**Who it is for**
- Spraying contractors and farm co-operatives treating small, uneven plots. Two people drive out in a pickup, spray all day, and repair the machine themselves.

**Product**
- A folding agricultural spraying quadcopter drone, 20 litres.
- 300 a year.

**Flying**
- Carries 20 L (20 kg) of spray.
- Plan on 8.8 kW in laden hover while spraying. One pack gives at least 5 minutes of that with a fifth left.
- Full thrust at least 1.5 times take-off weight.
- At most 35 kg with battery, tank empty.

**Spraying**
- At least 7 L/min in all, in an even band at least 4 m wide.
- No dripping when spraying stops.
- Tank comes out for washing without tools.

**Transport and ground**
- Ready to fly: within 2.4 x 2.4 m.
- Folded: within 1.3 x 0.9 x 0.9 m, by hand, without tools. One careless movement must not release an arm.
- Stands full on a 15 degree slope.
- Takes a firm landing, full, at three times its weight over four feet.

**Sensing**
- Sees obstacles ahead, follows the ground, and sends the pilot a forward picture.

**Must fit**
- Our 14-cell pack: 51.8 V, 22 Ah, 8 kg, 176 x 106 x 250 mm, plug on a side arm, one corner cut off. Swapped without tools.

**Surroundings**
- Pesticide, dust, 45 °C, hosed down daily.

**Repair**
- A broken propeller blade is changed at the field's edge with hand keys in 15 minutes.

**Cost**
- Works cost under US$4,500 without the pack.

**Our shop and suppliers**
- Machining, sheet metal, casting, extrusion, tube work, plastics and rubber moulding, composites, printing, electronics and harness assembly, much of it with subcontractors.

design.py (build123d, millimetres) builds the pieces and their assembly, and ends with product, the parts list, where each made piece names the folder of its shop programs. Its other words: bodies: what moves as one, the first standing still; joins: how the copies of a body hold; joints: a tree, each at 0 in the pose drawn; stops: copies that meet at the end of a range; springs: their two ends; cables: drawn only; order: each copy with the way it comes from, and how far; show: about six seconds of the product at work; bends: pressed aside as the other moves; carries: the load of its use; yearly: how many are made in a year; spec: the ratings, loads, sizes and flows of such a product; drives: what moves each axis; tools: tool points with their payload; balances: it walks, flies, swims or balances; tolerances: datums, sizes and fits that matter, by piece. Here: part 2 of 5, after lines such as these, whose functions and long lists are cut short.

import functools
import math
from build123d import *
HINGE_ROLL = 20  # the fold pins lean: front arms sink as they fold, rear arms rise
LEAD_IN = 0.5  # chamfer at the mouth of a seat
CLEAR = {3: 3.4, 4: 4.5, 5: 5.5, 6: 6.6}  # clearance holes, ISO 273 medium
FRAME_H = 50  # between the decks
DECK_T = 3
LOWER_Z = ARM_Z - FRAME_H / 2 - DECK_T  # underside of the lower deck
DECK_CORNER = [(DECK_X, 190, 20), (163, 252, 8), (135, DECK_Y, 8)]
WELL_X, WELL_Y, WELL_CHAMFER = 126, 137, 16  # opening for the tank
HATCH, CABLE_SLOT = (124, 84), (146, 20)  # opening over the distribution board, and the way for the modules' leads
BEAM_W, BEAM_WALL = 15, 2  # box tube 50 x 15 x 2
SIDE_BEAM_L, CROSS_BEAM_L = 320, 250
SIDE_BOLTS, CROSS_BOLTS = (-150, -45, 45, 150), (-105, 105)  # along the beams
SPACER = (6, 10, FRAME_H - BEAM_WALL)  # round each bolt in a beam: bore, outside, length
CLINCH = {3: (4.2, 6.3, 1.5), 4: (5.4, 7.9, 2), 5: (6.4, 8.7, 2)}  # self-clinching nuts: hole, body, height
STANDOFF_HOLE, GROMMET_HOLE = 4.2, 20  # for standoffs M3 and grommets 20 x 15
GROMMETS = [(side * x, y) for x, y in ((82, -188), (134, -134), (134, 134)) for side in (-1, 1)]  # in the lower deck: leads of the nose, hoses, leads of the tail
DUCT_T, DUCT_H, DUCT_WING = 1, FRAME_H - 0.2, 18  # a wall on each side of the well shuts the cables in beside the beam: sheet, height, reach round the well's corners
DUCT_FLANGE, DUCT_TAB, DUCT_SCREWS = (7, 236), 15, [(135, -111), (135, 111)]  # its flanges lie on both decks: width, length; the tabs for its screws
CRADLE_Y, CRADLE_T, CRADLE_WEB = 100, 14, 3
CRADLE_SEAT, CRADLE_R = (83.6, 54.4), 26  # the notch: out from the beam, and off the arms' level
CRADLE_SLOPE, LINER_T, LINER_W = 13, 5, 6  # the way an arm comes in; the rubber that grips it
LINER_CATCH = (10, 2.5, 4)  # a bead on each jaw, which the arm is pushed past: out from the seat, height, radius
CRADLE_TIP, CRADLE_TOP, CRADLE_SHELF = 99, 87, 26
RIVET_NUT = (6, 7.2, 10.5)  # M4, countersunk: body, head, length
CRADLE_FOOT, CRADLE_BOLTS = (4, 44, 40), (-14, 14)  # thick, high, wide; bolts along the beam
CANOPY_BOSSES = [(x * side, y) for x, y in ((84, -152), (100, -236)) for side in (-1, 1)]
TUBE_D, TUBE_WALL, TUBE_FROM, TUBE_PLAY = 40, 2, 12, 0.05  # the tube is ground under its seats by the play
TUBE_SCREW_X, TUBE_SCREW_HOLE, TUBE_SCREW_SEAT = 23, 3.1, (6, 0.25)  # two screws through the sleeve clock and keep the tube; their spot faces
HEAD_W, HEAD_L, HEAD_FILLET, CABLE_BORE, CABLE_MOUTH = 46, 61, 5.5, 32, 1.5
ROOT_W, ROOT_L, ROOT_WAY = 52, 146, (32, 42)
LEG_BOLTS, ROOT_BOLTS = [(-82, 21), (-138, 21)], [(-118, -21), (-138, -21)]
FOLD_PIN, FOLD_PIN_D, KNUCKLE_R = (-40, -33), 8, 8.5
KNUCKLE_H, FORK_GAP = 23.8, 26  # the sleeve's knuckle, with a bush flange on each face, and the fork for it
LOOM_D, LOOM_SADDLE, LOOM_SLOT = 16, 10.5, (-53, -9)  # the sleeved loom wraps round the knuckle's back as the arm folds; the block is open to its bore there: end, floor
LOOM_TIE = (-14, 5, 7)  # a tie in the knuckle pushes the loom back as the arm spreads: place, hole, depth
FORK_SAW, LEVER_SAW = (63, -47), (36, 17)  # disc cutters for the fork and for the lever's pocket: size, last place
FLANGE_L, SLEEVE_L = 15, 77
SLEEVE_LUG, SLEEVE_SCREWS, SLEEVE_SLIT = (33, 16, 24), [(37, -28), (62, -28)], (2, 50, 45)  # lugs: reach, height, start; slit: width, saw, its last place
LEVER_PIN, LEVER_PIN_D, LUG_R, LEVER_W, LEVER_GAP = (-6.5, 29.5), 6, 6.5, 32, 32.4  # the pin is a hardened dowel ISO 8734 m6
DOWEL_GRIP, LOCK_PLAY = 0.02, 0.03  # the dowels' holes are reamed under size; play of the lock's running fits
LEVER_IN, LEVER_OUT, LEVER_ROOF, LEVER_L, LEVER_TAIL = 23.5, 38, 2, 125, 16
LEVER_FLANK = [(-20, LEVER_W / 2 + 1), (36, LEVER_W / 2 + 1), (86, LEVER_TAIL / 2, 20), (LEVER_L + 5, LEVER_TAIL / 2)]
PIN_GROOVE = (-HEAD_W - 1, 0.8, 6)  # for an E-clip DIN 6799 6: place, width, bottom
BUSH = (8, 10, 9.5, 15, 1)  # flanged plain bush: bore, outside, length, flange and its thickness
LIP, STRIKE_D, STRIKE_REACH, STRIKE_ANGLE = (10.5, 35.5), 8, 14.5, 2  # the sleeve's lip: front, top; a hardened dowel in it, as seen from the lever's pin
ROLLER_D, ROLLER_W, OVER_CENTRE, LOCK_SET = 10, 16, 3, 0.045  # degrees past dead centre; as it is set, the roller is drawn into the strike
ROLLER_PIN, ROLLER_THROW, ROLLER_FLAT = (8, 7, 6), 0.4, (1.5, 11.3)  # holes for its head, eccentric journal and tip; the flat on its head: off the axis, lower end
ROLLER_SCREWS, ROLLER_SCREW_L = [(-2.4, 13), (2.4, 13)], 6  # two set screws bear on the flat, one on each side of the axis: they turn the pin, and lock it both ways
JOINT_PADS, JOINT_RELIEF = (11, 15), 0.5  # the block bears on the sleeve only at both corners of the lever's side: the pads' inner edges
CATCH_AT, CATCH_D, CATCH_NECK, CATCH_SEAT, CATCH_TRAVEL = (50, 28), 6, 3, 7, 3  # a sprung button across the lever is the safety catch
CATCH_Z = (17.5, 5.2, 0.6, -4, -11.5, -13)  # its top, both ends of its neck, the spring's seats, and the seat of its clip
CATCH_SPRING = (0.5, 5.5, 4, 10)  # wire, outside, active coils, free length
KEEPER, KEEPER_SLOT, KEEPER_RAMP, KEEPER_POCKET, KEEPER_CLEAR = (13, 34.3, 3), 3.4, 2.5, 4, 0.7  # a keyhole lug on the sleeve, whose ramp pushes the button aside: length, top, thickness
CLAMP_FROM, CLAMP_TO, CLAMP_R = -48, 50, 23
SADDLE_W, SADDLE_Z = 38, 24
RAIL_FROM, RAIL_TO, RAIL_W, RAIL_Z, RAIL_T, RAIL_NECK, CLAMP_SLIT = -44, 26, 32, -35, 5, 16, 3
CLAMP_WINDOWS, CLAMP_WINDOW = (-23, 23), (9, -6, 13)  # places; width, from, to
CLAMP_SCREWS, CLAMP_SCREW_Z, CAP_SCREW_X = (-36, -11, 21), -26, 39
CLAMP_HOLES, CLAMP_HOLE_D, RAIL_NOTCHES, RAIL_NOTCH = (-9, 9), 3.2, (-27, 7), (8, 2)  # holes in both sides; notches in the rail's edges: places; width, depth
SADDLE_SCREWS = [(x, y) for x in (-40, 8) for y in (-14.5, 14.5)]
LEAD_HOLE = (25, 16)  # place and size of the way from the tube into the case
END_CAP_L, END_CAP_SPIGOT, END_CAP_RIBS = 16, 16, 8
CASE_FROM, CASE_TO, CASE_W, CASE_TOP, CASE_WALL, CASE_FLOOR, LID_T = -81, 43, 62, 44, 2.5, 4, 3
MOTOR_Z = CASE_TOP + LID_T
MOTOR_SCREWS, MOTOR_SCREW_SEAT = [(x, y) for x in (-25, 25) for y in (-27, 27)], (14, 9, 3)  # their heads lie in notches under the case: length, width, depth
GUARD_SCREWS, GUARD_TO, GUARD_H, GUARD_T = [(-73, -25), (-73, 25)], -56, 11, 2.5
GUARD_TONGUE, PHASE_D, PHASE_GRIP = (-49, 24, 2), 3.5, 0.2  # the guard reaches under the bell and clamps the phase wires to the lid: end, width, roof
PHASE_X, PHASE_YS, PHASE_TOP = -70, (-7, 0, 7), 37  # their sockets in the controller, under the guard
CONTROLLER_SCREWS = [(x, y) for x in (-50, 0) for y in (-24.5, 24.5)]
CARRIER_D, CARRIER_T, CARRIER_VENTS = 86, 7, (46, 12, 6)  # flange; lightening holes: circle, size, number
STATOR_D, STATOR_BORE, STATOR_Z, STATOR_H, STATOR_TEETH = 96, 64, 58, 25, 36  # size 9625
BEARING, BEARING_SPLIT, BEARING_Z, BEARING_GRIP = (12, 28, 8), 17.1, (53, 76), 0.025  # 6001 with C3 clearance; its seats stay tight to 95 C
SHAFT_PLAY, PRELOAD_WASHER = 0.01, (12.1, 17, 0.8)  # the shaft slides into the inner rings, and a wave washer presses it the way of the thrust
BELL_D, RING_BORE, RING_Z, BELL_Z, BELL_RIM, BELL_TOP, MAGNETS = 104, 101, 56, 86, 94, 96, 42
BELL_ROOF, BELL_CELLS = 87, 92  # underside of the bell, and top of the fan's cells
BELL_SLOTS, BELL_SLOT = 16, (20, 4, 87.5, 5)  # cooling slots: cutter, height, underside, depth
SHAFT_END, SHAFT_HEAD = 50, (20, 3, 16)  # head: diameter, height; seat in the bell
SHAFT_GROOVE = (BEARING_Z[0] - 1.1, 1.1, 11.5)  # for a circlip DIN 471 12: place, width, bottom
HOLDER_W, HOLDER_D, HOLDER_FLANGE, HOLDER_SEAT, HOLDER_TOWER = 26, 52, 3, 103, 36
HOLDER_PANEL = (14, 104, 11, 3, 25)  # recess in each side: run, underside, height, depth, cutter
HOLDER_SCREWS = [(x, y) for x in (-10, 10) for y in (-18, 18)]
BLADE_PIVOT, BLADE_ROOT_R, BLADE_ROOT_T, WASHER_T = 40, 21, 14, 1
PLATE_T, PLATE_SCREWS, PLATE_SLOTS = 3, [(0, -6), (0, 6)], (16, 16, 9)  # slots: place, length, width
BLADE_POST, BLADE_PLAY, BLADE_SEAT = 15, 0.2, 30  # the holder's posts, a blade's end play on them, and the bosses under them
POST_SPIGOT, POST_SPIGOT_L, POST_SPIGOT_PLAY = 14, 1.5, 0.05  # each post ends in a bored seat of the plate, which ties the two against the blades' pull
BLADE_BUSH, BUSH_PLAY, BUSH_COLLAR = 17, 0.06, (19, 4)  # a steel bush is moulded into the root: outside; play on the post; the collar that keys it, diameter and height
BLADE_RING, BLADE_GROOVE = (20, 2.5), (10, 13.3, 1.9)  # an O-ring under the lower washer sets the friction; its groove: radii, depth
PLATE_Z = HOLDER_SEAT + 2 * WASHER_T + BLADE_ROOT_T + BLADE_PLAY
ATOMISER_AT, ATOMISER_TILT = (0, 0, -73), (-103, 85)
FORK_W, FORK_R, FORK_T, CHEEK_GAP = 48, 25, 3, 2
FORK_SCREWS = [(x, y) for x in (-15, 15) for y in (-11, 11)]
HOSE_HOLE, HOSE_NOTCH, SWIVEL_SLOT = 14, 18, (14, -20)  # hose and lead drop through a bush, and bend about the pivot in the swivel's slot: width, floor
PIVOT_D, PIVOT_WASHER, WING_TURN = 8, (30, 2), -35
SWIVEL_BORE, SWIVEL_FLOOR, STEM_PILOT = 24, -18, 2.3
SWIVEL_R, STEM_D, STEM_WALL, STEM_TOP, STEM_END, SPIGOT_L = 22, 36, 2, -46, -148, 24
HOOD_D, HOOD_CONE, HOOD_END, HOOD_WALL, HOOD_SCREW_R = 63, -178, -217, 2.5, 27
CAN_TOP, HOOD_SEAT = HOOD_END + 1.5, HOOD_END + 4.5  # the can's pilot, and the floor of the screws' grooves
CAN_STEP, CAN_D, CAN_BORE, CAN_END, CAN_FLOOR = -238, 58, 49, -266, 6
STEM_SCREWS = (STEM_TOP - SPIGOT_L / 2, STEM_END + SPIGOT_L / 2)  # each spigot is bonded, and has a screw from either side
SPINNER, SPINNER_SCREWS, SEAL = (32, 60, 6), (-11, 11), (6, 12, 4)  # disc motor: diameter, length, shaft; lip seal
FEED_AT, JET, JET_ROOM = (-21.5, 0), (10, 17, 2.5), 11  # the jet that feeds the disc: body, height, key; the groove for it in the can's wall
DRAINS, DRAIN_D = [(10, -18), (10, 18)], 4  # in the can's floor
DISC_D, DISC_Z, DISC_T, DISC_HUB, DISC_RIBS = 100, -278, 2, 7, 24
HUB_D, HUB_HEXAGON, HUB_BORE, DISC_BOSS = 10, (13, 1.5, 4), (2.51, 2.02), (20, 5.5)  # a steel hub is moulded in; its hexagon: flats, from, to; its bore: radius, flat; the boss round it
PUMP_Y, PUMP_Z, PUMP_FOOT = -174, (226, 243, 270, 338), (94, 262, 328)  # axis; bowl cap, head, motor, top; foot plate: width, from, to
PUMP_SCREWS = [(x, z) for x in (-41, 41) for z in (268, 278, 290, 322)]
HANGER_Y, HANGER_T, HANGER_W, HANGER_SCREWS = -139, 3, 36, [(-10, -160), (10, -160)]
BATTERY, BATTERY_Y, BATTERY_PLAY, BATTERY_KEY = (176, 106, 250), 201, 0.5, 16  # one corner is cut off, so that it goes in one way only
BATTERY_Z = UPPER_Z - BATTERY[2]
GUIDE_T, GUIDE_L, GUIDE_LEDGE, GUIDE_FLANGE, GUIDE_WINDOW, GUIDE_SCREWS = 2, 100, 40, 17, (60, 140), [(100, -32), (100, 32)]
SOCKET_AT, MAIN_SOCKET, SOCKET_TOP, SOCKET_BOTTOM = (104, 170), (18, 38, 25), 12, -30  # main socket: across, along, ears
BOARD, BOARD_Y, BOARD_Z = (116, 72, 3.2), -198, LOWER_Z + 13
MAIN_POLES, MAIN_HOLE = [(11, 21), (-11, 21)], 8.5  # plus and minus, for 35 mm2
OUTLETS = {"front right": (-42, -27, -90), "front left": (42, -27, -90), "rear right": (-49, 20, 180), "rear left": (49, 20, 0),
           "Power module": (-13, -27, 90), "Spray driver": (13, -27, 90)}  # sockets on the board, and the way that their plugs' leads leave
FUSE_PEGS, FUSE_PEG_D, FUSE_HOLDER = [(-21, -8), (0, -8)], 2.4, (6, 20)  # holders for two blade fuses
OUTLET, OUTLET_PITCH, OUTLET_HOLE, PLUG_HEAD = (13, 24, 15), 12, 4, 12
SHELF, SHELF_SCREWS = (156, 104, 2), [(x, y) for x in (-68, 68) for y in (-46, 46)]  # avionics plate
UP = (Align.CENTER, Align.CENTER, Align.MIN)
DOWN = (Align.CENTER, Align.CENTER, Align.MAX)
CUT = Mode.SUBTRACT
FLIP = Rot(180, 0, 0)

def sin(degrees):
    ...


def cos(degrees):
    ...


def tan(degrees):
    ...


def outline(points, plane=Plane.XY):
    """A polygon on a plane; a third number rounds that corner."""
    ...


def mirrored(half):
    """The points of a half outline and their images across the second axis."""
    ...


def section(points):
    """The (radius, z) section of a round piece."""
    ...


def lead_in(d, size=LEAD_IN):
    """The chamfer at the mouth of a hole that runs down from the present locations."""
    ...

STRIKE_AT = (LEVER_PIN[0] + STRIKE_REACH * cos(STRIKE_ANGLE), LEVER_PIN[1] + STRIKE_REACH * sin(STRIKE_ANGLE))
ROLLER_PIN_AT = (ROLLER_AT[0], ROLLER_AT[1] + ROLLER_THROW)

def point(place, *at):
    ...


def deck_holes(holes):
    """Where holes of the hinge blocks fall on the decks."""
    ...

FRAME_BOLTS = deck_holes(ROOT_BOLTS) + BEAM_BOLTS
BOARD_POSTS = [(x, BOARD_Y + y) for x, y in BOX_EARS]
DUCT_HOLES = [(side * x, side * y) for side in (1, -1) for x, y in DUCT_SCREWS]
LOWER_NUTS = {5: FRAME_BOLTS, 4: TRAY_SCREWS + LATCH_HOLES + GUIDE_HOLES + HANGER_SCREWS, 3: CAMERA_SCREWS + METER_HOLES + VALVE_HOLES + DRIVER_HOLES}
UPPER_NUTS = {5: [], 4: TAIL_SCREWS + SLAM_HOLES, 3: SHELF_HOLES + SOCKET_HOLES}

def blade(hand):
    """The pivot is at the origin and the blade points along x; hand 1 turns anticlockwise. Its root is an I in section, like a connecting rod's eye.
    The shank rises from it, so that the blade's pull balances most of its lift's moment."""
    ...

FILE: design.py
def blade_bush_section():
    """Up the outside, and down the bore."""
    r, bore, end, collar, edge = BLADE_BUSH / 2, (BLADE_POST + BUSH_PLAY) / 2, BLADE_ROOT_T / 2, BUSH_COLLAR[0] / 2, BUSH_COLLAR[1] / 2
    return ([(r, -end), (r, -edge), (collar, -edge), (collar, edge), (r, edge), (r, end)], [(bore + 0.3, end), (bore, end - 0.3), (bore, 0.3 - end), (bore + 0.3, -end)])


@functools.cache
def make_blade_bush():
    with BuildPart() as bush:
        revolve(section(sum(blade_bush_section(), [])), Axis.Z)
    return bush.part


@functools.cache
def make_blade_cw():
    return blade(-1)


@functools.cache
def make_blade_ccw():
    return blade(1)


def holder_plan():
    """A bar with a round boss at each pivot."""
    with BuildSketch() as plan:
        Rectangle(2 * BLADE_PIVOT, HOLDER_W)
        with Locations((-BLADE_PIVOT, 0), (BLADE_PIVOT, 0)):
            Circle(BLADE_SEAT / 2)
        fillet(plan.vertices().filter_by(lambda v: abs(abs(v.Y) - HOLDER_W / 2) < 0.01), 7)
    return plan.sketch


@functools.cache
def make_blade_holder():
    with BuildPart() as holder:
        with BuildSketch(Plane.XY.offset(BELL_TOP)) as foot:
            Circle(HOLDER_D / 2)
            add(holder_plan())
            fillet(foot.vertices().filter_by(lambda v: 20 < abs(v.X) < 25 and abs(v.Y) > 1), 7)
        extrude(amount=HOLDER_FLANGE)
        extrude(Plane.XY.offset(BELL_TOP) * holder_plan(), HOLDER_SEAT - BELL_TOP)
        with Locations((0, 0, HOLDER_SEAT)):
            Box(HOLDER_TOWER, HOLDER_W, PLATE_Z - HOLDER_SEAT, align=UP)
            with Locations((-BLADE_PIVOT, 0), (BLADE_PIVOT, 0)):
                Cylinder(*BLADE_GROOVE[1:], align=DOWN, mode=CUT)
                Cylinder(*BLADE_GROOVE[::2], align=DOWN)
                Cylinder(BLADE_POST / 2, PLATE_Z - HOLDER_SEAT, align=UP)
        with Locations(*[(x, 0, PLATE_Z) for x in (-BLADE_PIVOT, BLADE_PIVOT)]):
            Cylinder((POST_SPIGOT - POST_SPIGOT_PLAY) / 2, POST_SPIGOT_L, align=UP)
            Cylinder(CLEAR[6] / 2, POST_SPIGOT_L, align=UP, mode=CUT)
        run, low, high, depth, cutter = HOLDER_PANEL
        with BuildSketch(Plane.XY.offset(low)):
            with Locations(*[(0, side * (HOLDER_W / 2 - depth + cutter / 2)) for side in (-1, 1)]):
                SlotCenterToCenter(run, cutter)
        extrude(amount=high, mode=CUT)
        with Locations((0, 0, BELL_TOP)):  # pilot on the shaft's head
            Cylinder(SHAFT_HEAD[0] / 2, SHAFT_HEAD[1] + 0.5, align=UP, mode=CUT)
            with Locations(FLIP):
                lead_in(SHAFT_HEAD[0])
        with Locations(*[(x, y, BELL_TOP) for x, y in HOLDER_SCREWS]):
            Cylinder(CLEAR[4] / 2, HOLDER_FLANGE, align=UP, mode=CUT)
        with Locations(*[(x, 0, PLATE_Z) for x in (-BLADE_PIVOT, BLADE_PIVOT)]):
            Cylinder(3, PLATE_Z - BELL_TOP, align=DOWN, mode=CUT)
        with Locations(*[(x, y, PLATE_Z) for x, y in PLATE_SCREWS]):
            Cylinder(2, PLATE_Z - BELL_TOP, align=DOWN, mode=CUT)
    return holder.part


@functools.cache
def make_blade_plate():
    with BuildPart() as plate:
        with BuildSketch():
            add(holder_plan())
            with Locations((-BLADE_PIVOT, 0), (BLADE_PIVOT, 0)):
                Circle(CLEAR[6] / 2, mode=CUT)
            with Locations(*PLATE_SCREWS):
                Circle(CLEAR[4] / 2, mode=CUT)
            with Locations((-PLATE_SLOTS[0], 0), (PLATE_SLOTS[0], 0)):
                SlotOverall(*PLATE_SLOTS[1:], mode=CUT)
        extrude(amount=PLATE_T)
        with Locations((-BLADE_PIVOT, 0), (BLADE_PIVOT, 0)):  # seats for the posts
            Cylinder(POST_SPIGOT / 2, POST_SPIGOT_L, align=UP, mode=CUT)
            with Locations(FLIP):
                lead_in(POST_SPIGOT)
    return plate.part


# ================================================================ arm hinge
def hinge_block(roll):
    """The fixed half: a head with the fork and the lever's lugs, on a root that lies level between the decks."""
    half, level, (saw, last) = HEAD_W / 2, Rot(-roll, 0, 0), FORK_SAW
    with BuildPart() as block:
        with BuildSketch() as plan:
            Rectangle(HEAD_L, HEAD_W, align=(Align.MAX, Align.CENTER))
            with Locations((-HEAD_L - 5, 0)):
                Rectangle(10, 70)
            for (x, y), r in ((FOLD_PIN, KNUCKLE_R), (LEVER_PIN, LUG_R)):
                with Locations((x, y)):
                    Circle(r)
                with Locations((x, y / 2)):
                    Rectangle(2 * r, abs(y))
            fillet(plan.vertices().filter_by(lambda v: abs(abs(v.Y) - half) < 0.01 and v.X < -2), HEAD_FILLET)
        extrude(amount=half, both=True)
        with BuildSketch(Plane.YZ.offset(HEAD_FILLET - HEAD_L)):
            Rectangle(100, 100)
            RectangleRounded(ROOT_W, FRAME_H, 3, rotation=-roll, mode=CUT)
        extrude(amount=-20, mode=CUT)
        with BuildSketch(Plane.YZ.offset(-HEAD_L)):
            RectangleRounded(ROOT_W, FRAME_H, 3, rotation=-roll)
        extrude(amount=HEAD_L - ROOT_L)
        with BuildSketch():
            with Locations((last + 30, -half - saw / 2)):
                SlotCenterToCenter(60, saw)
        extrude(amount=FORK_GAP / 2, both=True, mode=CUT)
        with Locations((0, half + 10, 0)):
            Box(50, 20, LEVER_GAP, mode=CUT)
        with BuildSketch(Plane.XZ.offset(-LOOM_SLOT[1])):
            RectangleRounded(-2 * LOOM_SLOT[0], FORK_GAP, 5.5)
        extrude(amount=half, mode=CUT)
        with BuildSketch(Plane.YZ.offset(-HEAD_L - 5)):  # the cables' way
            RectangleRounded(*ROOT_WAY, 11, rotation=-roll)
        extrude(amount=-ROOT_L, mode=CUT)
        with Locations(Plane.YZ):
            Cylinder(CABLE_BORE / 2, HEAD_L + 6, align=DOWN, mode=CUT)
            lead_in(CABLE_BORE, CABLE_MOUTH)
        with BuildSketch(Plane.YZ):
            Rectangle(2 * HEAD_W, HEAD_W)
            with Locations(*[(JOINT_PADS[0] + half, end * (JOINT_PADS[1] + half)) for end in (-1, 1)]):
                Rectangle(HEAD_W, HEAD_W, mode=CUT)
        extrude(amount=-JOINT_RELIEF, mode=CUT)
        for at, d in ((FOLD_PIN, FOLD_PIN_D), (LEVER_PIN, LEVER_PIN_D - DOWEL_GRIP)):
            with Locations(at):
                Cylinder(d / 2, HEAD_W, mode=CUT)
                with Locations(Pos(0, 0, half), FLIP * Pos(0, 0, half)):
                    lead_in(d)
        with Locations(*[level * Pos(x, y) for x, y in LEG_BOLTS + ROOT_BOLTS]):
            Cylinder(CLEAR[5] / 2, FRAME_H, mode=CUT)
    return block.part


@functools.cache
def make_hinge_block_a():
    return hinge_block(HINGE_ROLL)


@functools.cache
def make_hinge_block_b():
    return mirror(make_hinge_block_a(), Plane.XY)


@functools.cache
def make_hinge_sleeve():
    """The moving half: a slit socket for the tube, the knuckle on one side, and the lock's lip and the catch's keeper on the other."""
    (px, py), half, (reach, lug, start), (slit, saw, last) = FOLD_PIN, HEAD_W / 2, SLEEVE_LUG, SLEEVE_SLIT
    (front, high), (length, top, thick), back = LIP, KEEPER, py - KNUCKLE_R + 2 * LOOM_SADDLE
    with BuildPart() as sleeve:
        with BuildSketch(Plane.YZ) as socket:
            Circle(half)
            with Locations((-reach / 2, 0)):
                Rectangle(reach, KNUCKLE_H)
            Rectangle(top, thick, align=(Align.MIN, Align.CENTER))
            fillet(socket.vertices().filter_by(lambda v: 10 < abs(v.X) < half), 8.5)
            with Locations((half, 0)):  # a land on the crown stops the lever
                Rectangle(top, HEAD_W, align=(Align.MIN, Align.CENTER), mode=CUT)
        extrude(amount=SLEEVE_L)
        with Locations((FLANGE_L / 2, 0)):
            Box(FLANGE_L, HEAD_W, HEAD_W)
        with BuildSketch():
            add(outline([(px, back), (FLANGE_L, back), (FLANGE_L, -reach), (px + 12, py - KNUCKLE_R, 20), (px, py - KNUCKLE_R)]))
            with Locations((px, back - LOOM_SADDLE)):
                Circle(LOOM_SADDLE)
        extrude(amount=KNUCKLE_H / 2, both=True)
        extrude(outline([(0, half - 1), (FLANGE_L, half - 1), (FLANGE_L, half), (front, half, 3.2), (front, high, 1), (0, high, 1)]), ROLLER_W / 2, both=True)
        with BuildSketch():
            add(Pos(CATCH_AT[0], 0) * outline(mirrored([(length, half - 1), (length, half), (length / 2, half, 3.2), (length / 2, top, 2)])))
            with Locations(CATCH_AT):
                Circle(CATCH_D / 2 + 0.1, mode=CUT)
                Rectangle(KEEPER_SLOT, top, align=(Align.CENTER, Align.MIN), mode=CUT)
        extrude(amount=thick / 2, both=True)
        extrude(outline([(top - KEEPER_RAMP, -thick / 2), (top, KEEPER_RAMP - thick / 2), (top, -thick / 2)], Plane.YZ.offset(CATCH_AT[0])), length, both=True, mode=CUT)
        with BuildSketch(Plane.XY.offset(lug / 2)):  # seat for the clamp screws
            with Locations((start + 40, -half - 20)):
                RectangleRounded(80, 40, 5.5)
        extrude(amount=half, mode=CUT)
        with BuildSketch():  # a notch parts the two lugs
            with Locations(((SLEEVE_SCREWS[0][0] + SLEEVE_SCREWS[1][0]) / 2, -reach)):
                Circle(5.5)
        extrude(amount=half, both=True, mode=CUT)
        with Locations((TUBE_FROM, 0)):
            Cylinder(TUBE_D / 2, SLEEVE_L, rotation=(0, 90, 0), align=UP, mode=CUT)
        with Locations(Plane.YZ.offset(SLEEVE_L)):
            Cylinder(CABLE_BORE / 2, SLEEVE_L, align=DOWN, mode=CUT)
            lead_in(TUBE_D)
        with Locations(Rot(0, -90, 0)):
            lead_in(CABLE_BORE, CABLE_MOUTH)
        with BuildSketch():
            with Locations((last + 30, -TUBE_D / 2 + 3 - saw / 2)):
                SlotCenterToCenter(60, saw)
        extrude(amount=slit / 2, both=True, mode=CUT)
        with Locations(FOLD_PIN):
            Cylinder(BUSH[1] / 2, HEAD_W, mode=CUT)
        with Locations(STRIKE_AT):
            Cylinder((STRIKE_D - DOWEL_GRIP) / 2, HEAD_W, mode=CUT)
        with Locations(Pos(LOOM_TIE[0], py - KNUCKLE_R) * Rot(90, 0, 0)):
            Cylinder(LOOM_TIE[1] / 2, 2 * LOOM_SADDLE, align=DOWN, mode=CUT)
        with Locations(*[Rot(turn, 0, 0) * Pos(TUBE_SCREW_X, 0, half) for turn in (0, 180)]):
            Cylinder(TUBE_SCREW_SEAT[0] / 2, TUBE_SCREW_SEAT[1], align=DOWN, mode=CUT)
            Cylinder(1.5, half, align=DOWN, mode=CUT)
        with Locations(*SLEEVE_SCREWS):
            Cylinder(CLEAR[4] / 2, half, align=UP, mode=CUT)
            Cylinder(2, half, align=DOWN, mode=CUT)
    return sleeve.part


@functools.cache
def make_lock_lever():
    lx, (saw, last), (*_, floor, clip) = LEVER_PIN[0], LEVER_SAW, CATCH_Z
    with BuildPart() as lever:
        extrude(outline([(lx - 6, LEVER_IN, 5.9), (SLEEVE_L - 15, LEVER_IN, 50), (SLEEVE_L - 5, HEAD_W / 2), (80, HEAD_W / 2), (88, 25.5, 8), (108, 25.5, 20), (LEVER_L, 32, 1), (LEVER_L - 1, 36, 1), (107, 29.5, 16), (89, 29.5, 6), (84, 33, 3),
                         (44, LEVER_OUT, 20), (lx - 6, LEVER_OUT, 7)]), LEVER_W / 2, both=True)
        extrude(outline([*LEVER_FLANK, *[(x, -z, *r) for x, z, *r in LEVER_FLANK[::-1]]], Plane.XZ), 50, both=True, mode=Mode.INTERSECT)
        with BuildSketch():  # room for the lip and the roller
            with Locations((last - 20, LEVER_OUT - LEVER_ROOF - saw / 2)):
                SlotCenterToCenter(40, saw)
        extrude(amount=ROLLER_W / 2 + 0.5, both=True, mode=CUT)
        with Locations(LEVER_PIN):
            Cylinder((LEVER_PIN_D + LOCK_PLAY) / 2, LEVER_W, mode=CUT)
        with BuildSketch():  # room for the keeper
            with Locations((CATCH_AT[0], KEEPER[1] + KEEPER_CLEAR - saw / 2)):
                SlotCenterToCenter(KEEPER[0] / 2, saw)
        extrude(amount=KEEPER_POCKET / 2, both=True, mode=CUT)
        with Locations((*CATCH_AT, floor)):
            Cylinder(CATCH_D / 2, LEVER_W, align=UP, mode=CUT)
            Cylinder(CATCH_NECK / 2, LEVER_W, align=DOWN, mode=CUT)
            with Locations((0, 0, clip - floor)):
                Cylinder(CATCH_SEAT / 2, LEVER_W, align=DOWN, mode=CUT)
        with Locations(ROLLER_PIN_AT):
            Cylinder(ROLLER_PIN[0] / 2, LEVER_W, align=UP, mode=CUT)
            Cylinder(ROLLER_PIN[2] / 2, LEVER_W, align=DOWN, mode=CUT)
            with Locations(*[Pos(x, 0, z) * Rot(-90, 0, 0) for x, z in ROLLER_SCREWS]):
                Cylinder(1.5, 10, align=UP, mode=CUT)
    return lever.part


def make_lock_roller():
    with BuildPart() as roller:
        Cylinder(ROLLER_D / 2, ROLLER_W)
        chamfer(roller.edges().filter_by(GeomType.CIRCLE), 0.4)
        Cylinder(ROLLER_PIN[1] / 2, ROLLER_W, mode=CUT)
    return roller.part


def roller_pin_section():
    """From the tip to the head, as it is turned before its journal is milled."""
    head, tip, end, cheek = (ROLLER_PIN[0] - LOCK_PLAY) / 2, (ROLLER_PIN[2] - LOCK_PLAY) / 2, LEVER_W / 2, ROLLER_W / 2 + 0.5
    return [(tip - LEAD_IN, -end), (tip, LEAD_IN - end), (tip, -cheek), (head, -cheek), (head, end - LEAD_IN), (head - LEAD_IN, end)]


@functools.cache
def make_roller_pin():
    """Its screws turn it up to 45 degrees each way, which moves the roller 0.28, until the lever shuts with about 120 N. The lock then pulls with 4.5 kN,
    which keeps both pads of a rear joint shut to 100 N m, against 95 at full thrust."""
    steps = roller_pin_section()
    with BuildPart() as pin:
        revolve(section([(0, steps[0][1]), *steps, (0, steps[-1][1])]), Axis.Z)
        with BuildSketch():
            Circle(ROLLER_PIN[0])
            with Locations((0, -ROLLER_THROW)):
                Circle((ROLLER_PIN[1] - LOCK_PLAY) / 2, mode=CUT)
        extrude(amount=ROLLER_W / 2 + 0.5, both=True, mode=CUT)
        with Locations((0, *ROLLER_FLAT)):
            Box(ROLLER_PIN[0], ROLLER_PIN[0], LEVER_W, align=(Align.CENTER, Align.MIN, Align.MIN), mode=CUT)
    return pin.part


def catch_section():
    """From the tail to the top: the clip's groove, the stop inside the spring, the body that lies in the keyhole, the neck that passes its slot, and the head."""
    (top, upper, lower, seat, floor, clip), r, neck = CATCH_Z, CATCH_D / 2 - 0.05, CATCH_NECK / 2
    tail, stop = neck - 0.05, floor + CATCH_TRAVEL
    return [(tail - 0.3, clip - 2), (tail, clip - 1.7), (tail, clip - 0.6), (1.15, clip - 0.6), (1.15, clip), (tail, clip), (tail, stop), (2.1, stop), (2.1, seat), (r, seat), (r, lower), (neck, lower), (neck, upper), (r, upper),
            (r, top - LEAD_IN), (r - LEAD_IN, top)]


@functools.cache
def make_catch_button():
    """Snaps into the keeper as the lever shuts, and holds it to a fifth of a degree; it must be pressed before the lever lifts."""
    steps = catch_section()
    with BuildPart() as button:
        revolve(section([(0, steps[0][1]), *steps, (0, steps[-1][1])]), Axis.Z)
    return button.part


def make_catch_spring():
    wire, outside, *_ = CATCH_SPRING
    return make_ring(outside - 2 * wire, outside, CATCH_Z[3] - CATCH_Z[4])


def fold_pin_section():
    """From the tip to the head, which bears at z = 0."""
    r, tip = FOLD_PIN_D / 2 - 0.02, -HEAD_W - 3.3
    return [(r - 0.6, tip), (r, tip + 0.6), (r, 0), (6, 0), (6, 1.5), (5.5, 2)]


def make_fold_pin():
    steps, (groove, wide, bottom) = fold_pin_section(), PIN_GROOVE
    with BuildPart() as pin:
        revolve(section([(0, steps[0][1]), *steps, (0, steps[-1][1])]), Axis.Z)
        with Locations((0, 0, groove)):
            Cylinder(FOLD_PIN_D, wide, align=UP, mode=CUT)
            Cylinder(bottom / 2, wide, align=UP)
    return pin.part

def notch(radius):
    """The cradle's notch, open the way that an arm swings in."""
    with BuildSketch() as shape:
        with Locations(Pos(*CRADLE_SEAT) * Rot(0, 0, CRADLE_SLOPE) * Pos(20, 0)):
            SlotCenterToCenter(40, 2 * radius)
    return shape.sketch


@functools.cache
def make_cradle_liner():
    """The tube lies 15 degrees askew in it, and so squeezes its edges 0.5; it presses both beads 2.2 on its way in or out, which takes about 30 N at the motor."""
    out, high, r = LINER_CATCH
    with BuildPart() as liner:
        with BuildSketch():
            add(notch(CRADLE_R))
            add(notch(CRADLE_R - LINER_T), mode=CUT)
            with Locations(*[Pos(*CRADLE_SEAT) * Rot(0, 0, CRADLE_SLOPE) * Pos(out, jaw * (CRADLE_R - LINER_T - high + r)) for jaw in (-1, 1)]):
                Circle(r)
            add(notch(CRADLE_R), mode=Mode.INTERSECT)
            Rectangle(2 * CRADLE_TIP - 2, 200, mode=Mode.INTERSECT)
        extrude(amount=LINER_W / 2, both=True)
    return liner.part


def cradle_moulding():
    """Takes a folded arm. Drawn flat: x out from the side beam, y up, z along the beam."""
    foot, high, wide = CRADLE_FOOT
    shape = [(1, -17), (CRADLE_TIP, CRADLE_SHELF), (CRADLE_TIP, CRADLE_TOP), (48, CRADLE_TOP, 4), (1, 20)]
    with BuildSketch() as pockets:
        add(offset(outline([(foot - 2, -16), (CRADLE_TIP, CRADLE_SHELF), (CRADLE_TIP, CRADLE_TOP), (48, CRADLE_TOP), (foot - 2, 21)]), -3, mode=Mode.PRIVATE))
        add(notch(CRADLE_R + 3), mode=CUT)
        with Locations((50, CRADLE_SHELF)):
            Rectangle(100, 2.4, mode=CUT)
        for at, angle in (((38, 41), 48), ((38, 41), -45)):  # crossed ribs
            with Locations(at):
                Rectangle(44, 2.4, rotation=angle, mode=CUT)
    with BuildPart() as cradle:
        extrude(outline(shape), CRADLE_T / 2, taper=1)
        extrude(notch(CRADLE_R), CRADLE_T / 2, taper=-0.6, mode=CUT)
        for pocket in pockets.faces().filter_by(lambda face: face.area > 25):
            extrude(pocket.moved(Pos(0, 0, CRADLE_T / 2)), (CRADLE_T - CRADLE_WEB) / 2, dir=(0, 0, -1), taper=1, mode=CUT)
        with BuildSketch():
            with Locations((foot / 2, 0)):
                Rectangle(foot, high)
        extrude(amount=wide / 2, taper=0.6)
        mirror(about=Plane.XY)
    return cradle.part


@functools.cache
def make_arm_cradle():
    with BuildPart() as cradle:
        add(cradle_moulding())
        with Locations(*[(0, 0, z) for z in CRADLE_BOLTS]):
            Cylinder(CLEAR[4] / 2, 20, rotation=(0, 90, 0), mode=CUT)
    return cradle.part


# ================================================================ motor mount
def clamp_section():
    """The extruded section of the motor clamp, as (y, z)."""
    with BuildSketch() as shape:
        Circle(CLAMP_R)
        Rectangle(SADDLE_W, SADDLE_Z, align=(Align.CENTER, Align.MIN))
        Rectangle(RAIL_NECK, -RAIL_Z, align=(Align.CENTER, Align.MAX))
        with Locations((0, RAIL_Z + RAIL_T / 2)):
            RectangleRounded(RAIL_W, RAIL_T, 1)
        Circle(TUBE_D / 2, mode=CUT)
    return shape.sketch


@functools.cache
def make_motor_clamp():
    width, low, high = CLAMP_WINDOW
    with BuildPart() as clamp:
        extrude(Plane.YZ.offset(CLAMP_FROM) * clamp_section(), CLAMP_TO - CLAMP_FROM, dir=(1, 0, 0))
        Box(3 * CLAMP_TO, CLAMP_SLIT, -RAIL_Z, align=DOWN, mode=CUT)
        with BuildSketch(Plane.XZ):
            with Locations(*[(x, (low + high) / 2) for x in CLAMP_WINDOWS]):
                SlotOverall(high - low, width, rotation=90)
            with Locations((RAIL_TO + 20, -CLAMP_R - 20), (RAIL_FROM - 20, -CLAMP_R - 20)):  # the rail stops short of both ends
                RectangleRounded(40, 40, 4.5)
        extrude(amount=CLAMP_R, both=True, mode=CUT)
        with Locations((LEAD_HOLE[0], 0)):
            Cylinder(LEAD_HOLE[1] / 2, SADDLE_Z, align=UP, mode=CUT)
        with Locations((ATOMISER_AT[0], 0)):
            Cylinder(HOSE_HOLE / 2, -RAIL_Z, align=DOWN, mode=CUT)
        with Locations(*[(x, y, SADDLE_Z) for x, y in SADDLE_SCREWS]):
            Cylinder(2, SADDLE_Z - 6, align=DOWN, mode=CUT)
        with Locations(*[(ATOMISER_AT[0] + x, y, RAIL_Z) for x, y in FORK_SCREWS]):
            Cylinder(2, RAIL_T, align=UP, mode=CUT)
        with Locations(*[Pos(x, 0, CLAMP_SCREW_Z) * Rot(90, 0, 0) for x in CLAMP_SCREWS]):
            Cylinder(CLEAR[4] / 2, RAIL_NECK / 2, align=UP, mode=CUT)
            Cylinder(2, RAIL_NECK / 2, align=DOWN, mode=CUT)
        with Locations((CAP_SCREW_X, 0)):
            Cylinder(1.5, 2 * CLAMP_R, rotation=(90, 0, 0), mode=CUT)
        with Locations(*[(x, 0) for x in CLAMP_HOLES]):
            Cylinder(CLAMP_HOLE_D / 2, 2 * CLAMP_R, rotation=(90, 0, 0), mode=CUT)
        with Locations(*[(x, side * RAIL_W / 2, RAIL_Z) for x in RAIL_NOTCHES for side in (-1, 1)]):
            Box(RAIL_NOTCH[0], 2 * RAIL_NOTCH[1], RAIL_T, align=UP, mode=CUT)
    return clamp.part


def end_cap_moulding():
    """Plugs the tube. Drawn standing: z along the arm from the tube's end, -y down."""
    r, wall = TUBE_D / 2 - TUBE_WALL - 0.1, 2.4
    with BuildPart() as cap:
        revolve(section([(r - 0.2, -END_CAP_SPIGOT), (r, 0), (CLAMP_R, 0), (CLAMP_R - 0.1, wall), (r + 1, wall), (r - 1.5, END_CAP_L, 2), (11, END_CAP_L), (10, END_CAP_L - 1), (7, END_CAP_L - 1),
                         (5, END_CAP_L), (2, END_CAP_L + 0.5), (0, END_CAP_L + 0.5), (0, END_CAP_L - 3), (r - 3.6, END_CAP_L - 3), (r - wall, 0), (r - wall + 0.3, -END_CAP_SPIGOT)]), Axis.Z)
        for k in range(END_CAP_RIBS):
            turn = Rot(0, 0, (k + 0.5) * 360 / END_CAP_RIBS)
            loft([turn * outline([(r - 2, -w), (out, -w), (out, w), (r - 2, w)], Plane.XY.offset(z)) for z, out, w in ((1, CLAMP_R - 0.3, 1.3), (7, CLAMP_R - 0.8, 1.2), (END_CAP_L - 2, r, 1.05))], ruled=True)
        with BuildSketch():  # a hollow skid under the cap
            with Locations((0, -25.5)):
                RectangleRounded(17, 16, 3)
        extrude(amount=10, taper=2)
        with BuildSketch():
            with Locations((0, -26)):
                RectangleRounded(12.5, 10, 1.2)
        extrude(amount=7.6, taper=2, mode=CUT)
    return cap.part


@functools.cache
def make_end_cap():
    with BuildPart() as cap:
        add(end_cap_moulding())
        with Locations((0, 0, CAP_SCREW_X - CLAMP_TO)):  # for the set screws
            Cylinder(CLEAR[3] / 2, TUBE_D, rotation=(0, 90, 0), mode=CUT)
    return cap.part


def case_plan():
    with BuildSketch() as plan:
        with Locations(((CASE_FROM + CASE_TO) / 2, 0)):
            Rectangle(CASE_TO - CASE_FROM, CASE_W)
        chamfer(plan.vertices(), 3)
    return plan.sketch


@functools.cache
def make_controller_case():
    wide, narrow, x = CASE_W / 2 - CASE_WALL, CASE_W / 2 - MOTOR_SCREW_SEAT[1], MOTOR_SCREWS[-1][0]
    steps = [(x - 9, narrow, wide), (9 - x, wide, narrow), (-9 - x, narrow, wide), (GUARD_SCREWS[0][0] + 6, wide, narrow)]  # the wall thickens round each screw
    side = [(CASE_TO - CASE_WALL, narrow, 3.2), *[(x, y, 3.2) for x, *ys in steps for y in ys], (CASE_FROM + CASE_WALL, narrow, 3.2)]
    with BuildPart() as case:
        extrude(Plane.XY.offset(SADDLE_Z) * case_plan(), CASE_TOP - SADDLE_Z)
        extrude(outline([*side, *[(x, -y, r) for x, y, r in side[::-1]]], Plane.XY.offset(SADDLE_Z + CASE_FLOOR)), CASE_TOP, mode=CUT)
        with Locations(*[(x, y, SADDLE_Z + CASE_FLOOR) for x, y in SADDLE_SCREWS]):
            CounterSinkHole(CLEAR[4] / 2, 4.6, CASE_FLOOR, 90)
        with Locations((LEAD_HOLE[0], 0, SADDLE_Z)):
            Cylinder(LEAD_HOLE[1] / 2, CASE_FLOOR, align=UP, mode=CUT)
        with Locations(*[(x, y, CASE_TOP) for x, y in MOTOR_SCREWS]):
            Cylinder(CLEAR[4] / 2, CASE_TOP, align=DOWN, mode=CUT)
        with BuildSketch(Plane.XY.offset(SADDLE_Z)):
            with Locations(*[(x, math.copysign(CASE_W / 2, y)) for x, y in MOTOR_SCREWS]):
                RectangleRounded(MOTOR_SCREW_SEAT[0], 2 * MOTOR_SCREW_SEAT[1], 3.2)
        extrude(amount=MOTOR_SCREW_SEAT[2], mode=CUT)
        with Locations(*[(x, y, CASE_TOP) for x, y in GUARD_SCREWS + CONTROLLER_SCREWS]):
            Cylinder(1.5, CASE_TOP, align=DOWN, mode=CUT)
    return case.part


@functools.cache
def make_controller_lid():
    with BuildPart() as lid:
        with BuildSketch():
            add(case_plan())
            with Locations(*MOTOR_SCREWS):
                Circle(CLEAR[4] / 2, mode=CUT)
            with Locations(*GUARD_SCREWS):
                Circle(CLEAR[3] / 2, mode=CUT)
            with Locations((GUARD_TO - 12, 0)):  # for the phase wires
                RectangleRounded(17, 22, 4, mode=CUT)
        extrude(amount=LID_T)
    return lid.part


def guard_hump(inset):
    return [outline([(CASE_FROM + lean / 3 + inset, -20 + lean + inset, 3), (GUARD_TO - lean / 2 - inset, -20 + lean + inset, 3), (GUARD_TO - lean / 2 - inset, 20 - lean - inset, 3),
                     (CASE_FROM + lean / 3 + inset, 20 - lean - inset, 3)], Plane.XY.offset(z)) for z, lean in ((0, 0.3), (GUARD_H - inset, 4))]


def guard_core():
    """The room in the wire guard, and a groove from it toward the motor for each phase wire."""
    r, crown = PHASE_D / 2, PHASE_D - PHASE_GRIP
    with BuildPart() as room:
        loft(guard_hump(2))
        for y in PHASE_YS:
            extrude(outline([(y - r - 0.3, 0), (y + r + 0.3, 0), (y + r, crown, r - 0.2), (y - r, crown, r - 0.2)], Plane.YZ.offset(GUARD_TO - 6)), GUARD_TONGUE[0] - GUARD_TO + 8)
    return room.part


@functools.cache
def make_wire_guard():
    """Covers the phase wires between motor and controller, and holds them down under the magnet ring; it stands on z = 0."""
    end, wide, roof = GUARD_TONGUE
    with BuildPart() as guard:
        with BuildSketch():
            add(case_plan())
            with Locations((GUARD_TO, 0)):
                Rectangle(200, 2 * CASE_W, align=(Align.MIN, Align.CENTER), mode=CUT)
        extrude(amount=GUARD_T)
        loft(guard_hump(0))
        with BuildSketch():
            with Locations((GUARD_TO - 3, 0)):
                Rectangle(end - GUARD_TO + 3, wide, align=(Align.MIN, Align.CENTER))
        extrude(amount=PHASE_D - PHASE_GRIP + roof, taper=2)
        add(guard_core(), mode=CUT)
        with Locations(*GUARD_SCREWS):
            Cylinder(CLEAR[3] / 2, 10, mode=CUT)
    return guard.part


# ================================================================ motor
def carrier_section():
    """Down the outside, and up the bore."""
    seat, (low, high), hub = (BEARING[1] - BEARING_GRIP) / 2, BEARING_Z, STATOR_BORE / 2 - 0.02
    top, flange, shoulder = high + BEARING[2], MOTOR_Z + CARRIER_T, low + BEARING[2]
    return ([(hub - LEAD_IN, top), (hub, top - LEAD_IN), (hub, STATOR_Z), (hub + 2, STATOR_Z), (hub + 2, flange), (CARRIER_D / 2, flange), (CARRIER_D / 2, MOTOR_Z + 0.5), (CARRIER_D / 2 - 0.5, MOTOR_Z)],
            [(seat + LEAD_IN, MOTOR_Z), (seat, MOTOR_Z + LEAD_IN), (seat, shoulder), (seat - 2, shoulder), (seat - 2, high), (seat, high), (seat, top - LEAD_IN), (seat + LEAD_IN, top)])


@functools.cache
def make_stator_carrier():
    """Holds the stator outside and both bearings 6001 inside."""
    (circle, vent, vents), hub = CARRIER_VENTS, STATOR_BORE / 2
    with BuildPart() as carrier:
        revolve(section(sum(carrier_section(), [])), Axis.Z)
        with PolarLocations(circle / 2, vents, 30):
            Cylinder(vent / 2, 2 * BELL_TOP, mode=CUT)
        with Locations(*MOTOR_SCREWS):
            Cylinder(2, 2 * BELL_TOP, mode=CUT)
        with BuildSketch():  # notch for the phase wires
            with Locations((-hub - 3 - 10, 0)):
                RectangleRounded(20, 22, 4.5)
        extrude(amount=BELL_TOP, mode=CUT)
    return carrier.part


def bell_section():
    """From the bore over the top to the spigot's end, and from there back along the inside."""
    r, spigot, bore = BELL_D / 2, RING_BORE / 2 - 0.02, SHAFT_HEAD[2] / 2
    return ([(HOLDER_D / 2 + 2, BELL_TOP), (r - 1, BELL_RIM), (r, BELL_RIM - 1), (r, BELL_Z), (spigot, BELL_Z), (spigot, BELL_Z - 2), (spigot - LEAD_IN, BELL_Z - 2.5)],
            [(STATOR_D / 2, BELL_Z - 2.5), (STATOR_D / 2, BELL_ROOF), (bore, BELL_ROOF), (bore, BELL_TOP - LEAD_IN), (bore + LEAD_IN, BELL_TOP)])


@functools.cache
def make_motor_bell():
    """Caps the magnet ring; its ribs are the cooling fan, which blows out through the slots."""
    r, (cutter, high, low, depth) = BELL_D / 2, BELL_SLOT
    with BuildSketch(Plane.XY.offset(BELL_ROOF)) as cells:
        Circle(STATOR_D / 2)
        Circle(HOLDER_D / 2, mode=CUT)
        for k in range(BELL_SLOTS // 4):
            Rectangle(BELL_D, 2.5, rotation=k * 720 / BELL_SLOTS, mode=CUT)
        fillet(cells.vertices(), 4.2)
    with BuildPart() as bell:
        revolve(section(sum(bell_section(), [])), Axis.Z)
        extrude(cells.sketch, BELL_CELLS - BELL_ROOF, mode=CUT)
        with Locations((0, 0, low)), PolarLocations(r - depth + cutter / 2, BELL_SLOTS, 180 / BELL_SLOTS):
            Cylinder(cutter / 2, high, align=UP, mode=CUT)
        with Locations(*HOLDER_SCREWS):
            Cylinder(2, 2 * BELL_TOP, mode=CUT)
    return bell.part


def shaft_section():
    """From the tip to the head; it is pressed into the bell."""
    (head, high, seat), r, shoulder = SHAFT_HEAD, (BEARING[0] - SHAFT_PLAY) / 2, BEARING_Z[1] + BEARING[2] + PRELOAD_WASHER[2]
    head, seat, top = head / 2 - 0.02, seat / 2 + 0.02, BELL_TOP + high
    return [(r - LEAD_IN, SHAFT_END), (r, SHAFT_END + LEAD_IN), (r, shoulder), (seat - 0.3, shoulder), (seat, shoulder + 1), (seat, BELL_TOP), (head, BELL_TOP), (head, top - LEAD_IN), (head - LEAD_IN, top)]


def make_motor_shaft():
    steps, (groove, wide, bottom) = shaft_section(), SHAFT_GROOVE
    with BuildPart() as shaft:
        revolve(section([(0, steps[0][1]), *steps, (0, steps[-1][1])]), Axis.Z)
        with Locations((0, 0, groove)):
            Cylinder(BEARING[0], wide, align=UP, mode=CUT)
            Cylinder(bottom / 2, wide, align=UP)
    return shaft.part


# ================================================================ atomiser
def channel(width, top, bottom, sheet):
    """Section of a sheet bent to a U that opens downward; the bends' inner radius is one thickness."""
    half = width / 2
    return [(half, bottom), (half, top, 2 * sheet), (-half, top, 2 * sheet), (-half, bottom), (sheet - half, bottom), (sheet - half, top - sheet, sheet), (half - sheet, top - sheet, sheet), (half - sheet, bottom)]


@functools.cache
def make_atomiser_cheek():
    """Two of them make the fork in which the atomiser tilts."""
    top = RAIL_Z - ATOMISER_AT[2]
    with BuildPart() as fork:
        extrude(outline(channel(FORK_W, top, -FORK_R, FORK_T), Plane.YZ), FORK_R, both=True)
        with BuildSketch(Plane.XZ):
            Circle(FORK_R)
            Rectangle(2 * FORK_R, top, align=(Align.CENTER, Align.MIN))
            Circle(PIVOT_D / 2 + 0.25, mode=CUT)
        extrude(amount=FORK_W, both=True, mode=Mode.INTERSECT)
        with Locations((0, 0, top)):
            Cylinder(HOSE_NOTCH / 2, 10, mode=CUT)
            with Locations(*FORK_SCREWS):
                Cylinder(CLEAR[4] / 2, 10, mode=CUT)
        split(bisect_by=Plane.XZ.offset(CHEEK_GAP / 2))
    return fork.part


def swivel_blank():
    """The turned section of the swivel, before its flats and its round top are milled."""
    spigot, end = STEM_D / 2 - STEM_WALL - 0.1, STEM_TOP - SPIGOT_L
    return [(spigot - 0.5, end), (spigot, end + 0.5), (spigot, STEM_TOP), (STEM_D / 2, STEM_TOP), (29, -12), (29, SWIVEL_R + 1)]


@functools.cache
def make_atomiser_swivel():
    with BuildPart() as swivel:
        revolve(section([*swivel_blank(), (0, SWIVEL_R + 1), (0, SWIVEL_FLOOR), (SWIVEL_BORE / 2, SWIVEL_FLOOR), (SWIVEL_BORE / 2, STEM_TOP - SPIGOT_L)]), Axis.Z)
        with BuildSketch(Plane.XZ):
            Circle(SWIVEL_R)
            add(outline(mirrored([(SWIVEL_R, 0), (STEM_D / 2 + 0.5, STEM_TOP), (STEM_D / 2 + 0.5, STEM_TOP - SPIGOT_L)])))
            Circle(PIVOT_D / 2, mode=CUT)
        extrude(amount=FORK_W / 2 - FORK_T, both=True, mode=Mode.INTERSECT)
        with Locations((0, 0, SWIVEL_SLOT[1])):
            Box(3 * SWIVEL_R, SWIVEL_SLOT[0], 2 * SWIVEL_R, align=UP, mode=CUT)
        with Locations(Pos(0, 0, STEM_SCREWS[0]) * Rot(0, 90, 0)):
            Cylinder(1.5, STEM_D, mode=CUT)
    return swivel.part


def make_atomiser_stem():
    with BuildPart() as stem:
        with Locations((0, 0, STEM_TOP)):
            Cylinder(STEM_D / 2, STEM_TOP - STEM_END, align=DOWN)
            Cylinder(STEM_D / 2 - STEM_WALL, STEM_TOP - STEM_END, align=DOWN, mode=CUT)
        with Locations(*[Pos(0, 0, z) * Rot(0, 90, 0) for z in STEM_SCREWS]):
            Cylinder(CLEAR[3] / 2, STEM_D, mode=CUT)
    return stem.part


def hood_body(inset=0):
    """The hood as a solid, with grooves for the screws' heads; with an inset, the room in it."""
    spigot, top, r = STEM_D / 2 - STEM_WALL - 0.1, STEM_END + SPIGOT_L + inset, HOOD_D / 2 - inset
    shoulder = [(spigot - inset, STEM_END - 0.8 * inset)] if inset else [(spigot, STEM_END), (STEM_D / 2, STEM_END)]
    with BuildPart() as body:
        revolve(section([(0, top), (spigot - inset - 0.25, top), *shoulder, (r - 0.4, HOOD_CONE - 0.6 * inset), (r, HOOD_END - inset), (0, HOOD_END - inset)]), Axis.Z)
        with BuildSketch(Plane.XY.offset(HOOD_SEAT - 1.2 * inset)):
            with PolarLocations(HOOD_SCREW_R + 5, 4, 45):
                SlotCenterToCenter(10, 6.4 + 1.7 * inset)
        extrude(amount=55, taper=-0.6, mode=CUT)
    return body.part


def hood_moulding():
    with BuildPart() as hood:
        add(hood_body())
        add(hood_body(HOOD_WALL), mode=CUT)
        with BuildSketch(Plane.XY.offset(STEM_END + SPIGOT_L)):  # ribs take the stem's screws
            with Locations((STEM_D / 2 - 6, 0), (6 - STEM_D / 2, 0)):
                Rectangle(6, 5.6)
        extrude(amount=-SPIGOT_L + 2, taper=0.7)
        with Locations((0, 0, HOOD_SEAT)), PolarLocations(HOOD_SCREW_R, 4, 45):
            Cylinder(CLEAR[3] / 2, 3, align=DOWN, mode=CUT)
        with Locations((0, 0, CAN_TOP)):
            Cylinder(HOOD_D / 2 - HOOD_WALL + 0.1, 3, align=DOWN, mode=CUT)
        with BuildSketch(Plane.XY.offset(HOOD_END)):
            Circle(HOOD_D / 2)
            Circle(HOOD_D / 2 - HOOD_WALL + 0.1, mode=CUT)
        extrude(amount=CAN_TOP - HOOD_END)
    return hood.part


@functools.cache
def make_atomiser_hood():
    with BuildPart() as hood:
        add(hood_moulding())
        with Locations(Pos(0, 0, STEM_SCREWS[1]) * Rot(0, 90, 0)):
            Cylinder(STEM_PILOT / 2, STEM_D, mode=CUT)
    return hood.part


def can_section():
    """From the rim down the outside, and from the floor up the inside."""
    r, pilot, floor, bore = HOOD_D / 2, HOOD_D / 2 - HOOD_WALL - 0.1, CAN_END + CAN_FLOOR, CAN_BORE / 2
    return ([(pilot - 0.5, CAN_TOP), (pilot, CAN_TOP - 0.5), (pilot, HOOD_END - 0.2), (r - 0.6, HOOD_END - 0.2), (r, HOOD_END - 0.8), (r, CAN_STEP + 1), (CAN_D / 2, CAN_STEP - 1), (CAN_D / 2, CAN_END + 1), (CAN_D / 2 - 1, CAN_END)],
            [(SEAL[1] / 2 + LEAD_IN, CAN_END), (SEAL[1] / 2, CAN_END + LEAD_IN), (SEAL[1] / 2, floor), (bore, floor), (bore, CAN_TOP)])


@functools.cache
def make_atomiser_can():
    """The disc motor stands on its floor, over a lip seal; a jet beside it feeds the disc, and two holes drain it."""
    with BuildPart() as can:
        revolve(section(sum(can_section(), [])), Axis.Z)
        with Locations((0, 0, CAN_TOP)), PolarLocations(HOOD_SCREW_R, 4, 45):
            Cylinder(1.5, 9, align=DOWN, mode=CUT)
        with Locations(*[(0, y, CAN_END) for y in SPINNER_SCREWS]):
            Cylinder(CLEAR[3] / 2, CAN_FLOOR, align=UP, mode=CUT)
        with Locations((*FEED_AT, CAN_END)):
            Cylinder(2.5, CAN_FLOOR, align=UP, mode=CUT)
        with Locations((*FEED_AT, CAN_END + CAN_FLOOR)):
            Cylinder(JET_ROOM / 2, CAN_TOP - CAN_END, align=UP, mode=CUT)
        with Locations(*[(x, y, CAN_END) for x, y in DRAINS]):
            Cylinder(DRAIN_D / 2, CAN_FLOOR, align=UP, mode=CUT)
    return can.part


@functools.cache
def hub_blank():
    """The disc's hub without its bore."""
    flats, low, high = HUB_HEXAGON
    with BuildPart() as hub:
        Cylinder(HUB_D / 2, DISC_HUB, align=UP)
        with BuildSketch(Plane.XY.offset(low)):
            RegularPolygon(flats / 2, 6, major_radius=False)
        extrude(amount=high - low)
    return hub.part


def hub_bore():
    with BuildSketch() as bore:
        Circle(HUB_BORE[0])
        with Locations((HUB_BORE[1], 0)):
            Rectangle(HUB_D, HUB_D, align=(Align.MIN, Align.CENTER), mode=CUT)
    return bore.sketch


@functools.cache
def make_disc_hub():
    """The nut clamps it against the shaft's shoulder, metal on metal; the shaft's flat drives it, and its hexagon the disc."""
    with BuildPart() as hub:
        add(hub_blank())
        extrude(hub_bore(), DISC_HUB, mode=CUT)
    return hub.part


@functools.cache
def make_atomiser_disc():
    """Its underside is at z = 0; the ribs part the liquid into threads. Only its rim shows."""
    r, boss, top = DISC_D / 2, DISC_BOSS[0] / 2, DISC_BOSS[1]
    with BuildPart() as disc:
        revolve(section([(0, 0), (r, 0), (r - 0.1, DISC_T), (boss + 1, DISC_T), (boss, DISC_T + 1), (boss - 0.3, top), (0, top)]), Axis.Z)
        with Locations((0, 0, DISC_T)), PolarLocations(r - 13.5, DISC_RIBS):
            Box(26, 1.2, 2.5, align=UP)
        add(hub_blank(), mode=CUT)
    return disc.part


# ================================================================ centre frame
def battery_plan(play=0):
    """The pack's outline; with a play, its bay."""
    x, y, key, r = BATTERY[0] / 2 + play, BATTERY[1] / 2 + play, BATTERY_KEY + 0.6 * play, 7 + play
    return outline([(x, -y, r), (x, y, r), (key - x, y, r), (-x, y - key, r), (-x, -y, r)])


def deck_sketch(holes):
    """What both decks share: outline, tank well and battery bay, with further holes as (diameter, places)."""
    quarter = [*[(x, -y, r) for x, y, r in DECK_CORNER[::-1]], *DECK_CORNER]
    with BuildSketch() as deck:
        add(outline(mirrored(quarter)))
        add(outline(mirrored([(WELL_X - WELL_CHAMFER, -WELL_Y, 8), (WELL_X, WELL_CHAMFER - WELL_Y, 8), (WELL_X, WELL_Y - WELL_CHAMFER, 8), (WELL_X - WELL_CHAMFER, WELL_Y, 8)])), mode=CUT)
        add(Pos(0, BATTERY_Y) * battery_plan(BATTERY_PLAY), mode=CUT)
        for size, places in holes:
            with Locations(*places):
                Circle(size / 2, mode=CUT)
    return deck.sketch


def make_lower_deck():
    holes = [(CLEAR[5], deck_holes(LEG_BOLTS)), (STANDOFF_HOLE, BOARD_POSTS), (GROMMET_HOLE, GROMMETS), (CLEAR[4], CANOPY_BOSSES), (CLEAR[3], DUCT_HOLES),
             *[(CLINCH[d][0], places) for d, places in LOWER_NUTS.items()]]
    with BuildPart() as deck:
        extrude(deck_sketch(holes), DECK_T)
    return deck.part


def make_upper_deck():
    holes = [(CLEAR[5], deck_holes(LEG_BOLTS) + FRAME_BOLTS), (CLEAR[4], CANOPY_BOSSES), *[(CLINCH[d][0], places) for d, places in UPPER_NUTS.items() if places]]
    with BuildPart() as deck:
        with BuildSketch():
            add(deck_sketch(holes))
            with Locations((0, BOARD_Y)):
                RectangleRounded(*HATCH, 6, mode=CUT)
                SlotOverall(*CABLE_SLOT, mode=CUT)
            with Locations(SOCKET_AT):
                RectangleRounded(MAIN_SOCKET[0] + 1, MAIN_SOCKET[1] + 1, 3, mode=CUT)
        extrude(amount=DECK_T)
    return deck.part


def box_beam(length, bolts):
    with BuildPart() as beam:
        Box(BEAM_W, length, FRAME_H)
        Box(BEAM_W - 2 * BEAM_WALL, length, FRAME_H - 2 * BEAM_WALL, mode=CUT)
        with Locations(*[(0, y) for y in bolts]):
            Cylinder(CLEAR[5] / 2, FRAME_H, mode=CUT)
            Cylinder(SPACER[1] / 2 + 0.1, FRAME_H, align=UP, mode=CUT)  # the spacer drops in here
    return beam.part


def make_side_beam():
    with BuildPart() as beam:
        add(box_beam(SIDE_BEAM_L, SIDE_BOLTS))
        with Locations(*[Pos(BEAM_W / 2, end * CRADLE_Y + y) * Rot(0, 90, 0) for end in (-1, 1) for y in CRADLE_BOLTS]):  # for rivet nuts
            CounterSinkHole(RIVET_NUT[0] / 2, RIVET_NUT[1] / 2, BEAM_WALL, 90)
    return beam.part


def make_cross_beam():
    return box_beam(CROSS_BEAM_L, CROSS_BOLTS)


@functools.cache
def make_duct_wall():
    """Stands flush with the well's edge, on the lower deck at z = 0."""
    t, (wide, length), corner, run = DUCT_T, DUCT_FLANGE, WELL_Y - WELL_CHAMFER, DUCT_WING * cos(45)
    half = [(WELL_X, corner, t), (WELL_X - run, corner + run), (WELL_X - run + t * cos(45), corner + run + t * sin(45)), (WELL_X + t, corner + t * tan(22.5), 2 * t)]
    flanges = [(WELL_X + DUCT_TAB, 0), (WELL_X, 0, 2 * t), (WELL_X, DUCT_H, 2 * t), (WELL_X + wide, DUCT_H), (WELL_X + wide, DUCT_H - t), (WELL_X + t, DUCT_H - t, t), (WELL_X + t, t, t), (WELL_X + DUCT_TAB, t)]
    with BuildPart() as wall:
        extrude(outline([*half, *[(x, -y, *r) for x, y, *r in half[::-1]]], Plane.XY.offset(2 * t)), DUCT_H - 4 * t)
        extrude(outline(flanges, Plane.XZ), length / 2, both=True)
        with BuildSketch():
            with Locations((WELL_X + wide + DUCT_TAB, 0)):
                RectangleRounded(2 * DUCT_TAB, 4 * DUCT_SCREWS[1][1] - length, 3)
            with Locations(*DUCT_SCREWS):
                Circle(CLINCH[3][0] / 2)
        extrude(amount=t, mode=CUT)
    return wall.part


@functools.cache
def make_beam_spacer():
    """Stands on a beam's lower wall, so that the bolt clamps solid metal."""
    bore, outside, length = SPACER
    with BuildPart() as spacer:
        Cylinder(outside / 2, length, align=UP)
        chamfer(spacer.edges().sort_by(Axis.Z)[0], LEAD_IN)
        Cylinder(bore / 2, length, align=UP, mode=CUT)
    return spacer.part


def make_avionics_plate():
    with BuildPart() as plate:
        with BuildSketch():
            RectangleRounded(*SHELF[:2], 5)
            SlotOverall(*CABLE_SLOT, mode=CUT)
            with Locations(*SHELF_SCREWS):
                Circle(CLEAR[3] / 2, mode=CUT)
        extrude(amount=SHELF[2])
    return plate.part


def outlet_poles(name):
    """Plus and minus of a socket on the board."""
    x, y, turn = OUTLETS[name]
    return [point(Pos(x, y) * Rot(0, 0, turn), 0, end * OUTLET_PITCH / 2, 0)[:2] for end in (1, -1)]


def make_distribution_board():
    with BuildPart() as board:
        with BuildSketch():
            RectangleRounded(*BOARD[:2], 3)
            with Locations(*MAIN_POLES):
                Circle(MAIN_HOLE / 2, mode=CUT)
            with Locations(*[at for name in OUTLETS for at in outlet_poles(name)]):
                Circle(OUTLET_HOLE / 2, mode=CUT)
            with Locations(*FUSE_PEGS):
                Circle(FUSE_PEG_D / 2, mode=CUT)
        extrude(amount=BOARD[2])
    return board.part


def make_battery_guide():
    """Hangs from the lower deck at z = 0; the battery stands on its ledge."""
    t, x, floor = GUIDE_T, BATTERY[0] / 2 + BATTERY_PLAY, BATTERY_Z - LOWER_Z
    shape = [(x + GUIDE_FLANGE, 0), (x, 0, 2 * t), (x, floor, t), (x - GUIDE_LEDGE, floor), (x - GUIDE_LEDGE, floor - t), (x + t, floor - t, 2 * t), (x + t, -t, t), (x + GUIDE_FLANGE, -t)]
    with BuildPart() as guide:
        extrude(outline(shape, Plane.XZ), GUIDE_L / 2, both=True)
        with BuildSketch(Plane.YZ.offset(x)):
            with Locations((0, floor / 2)):
                RectangleRounded(*GUIDE_WINDOW, 12)
        extrude(amount=t, mode=CUT)
        with BuildSketch():  # room for a leg socket
            with Locations((x + GUIDE_FLANGE, 0)):
                RectangleRounded(16, 36, 4)
        extrude(amount=-t, mode=CUT)
        with Locations(*GUIDE_SCREWS):
            Cylinder(CLEAR[4] / 2, 10, mode=CUT)
    return guide.part


def make_pump_hanger():
    """Hangs from the lower deck and carries the pump in front of the tank."""
    t, (wide, low, high), end = HANGER_T, PUMP_FOOT, HANGER_SCREWS[0][1] - 9
    shape = [(end, LOWER_Z), (HANGER_Y, LOWER_Z, 2 * t), (HANGER_Y, low), (HANGER_Y - t, low), (HANGER_Y - t, LOWER_Z - t, t), (end, LOWER_Z - t)]
    with BuildPart() as hanger:
        extrude(outline(shape, Plane.YZ), wide / 2, both=True)
        extrude(outline(mirrored([(wide / 2, low, 3), (wide / 2, high, 3), (HANGER_W / 2, high + 12, 6), (HANGER_W / 2, LOWER_Z)]), Plane.XZ), 200, mode=Mode.INTERSECT)
        with Locations(*[(x, y, LOWER_Z) for x, y in HANGER_SCREWS]):
            Cylinder(CLEAR[4] / 2, 10, mode=CUT)
        with Locations(*[(x, HANGER_Y, z) for x, z in PUMP_SCREWS]):
            Cylinder(1.5, 10, rotation=(90, 0, 0), mode=CUT)
    return hanger.part
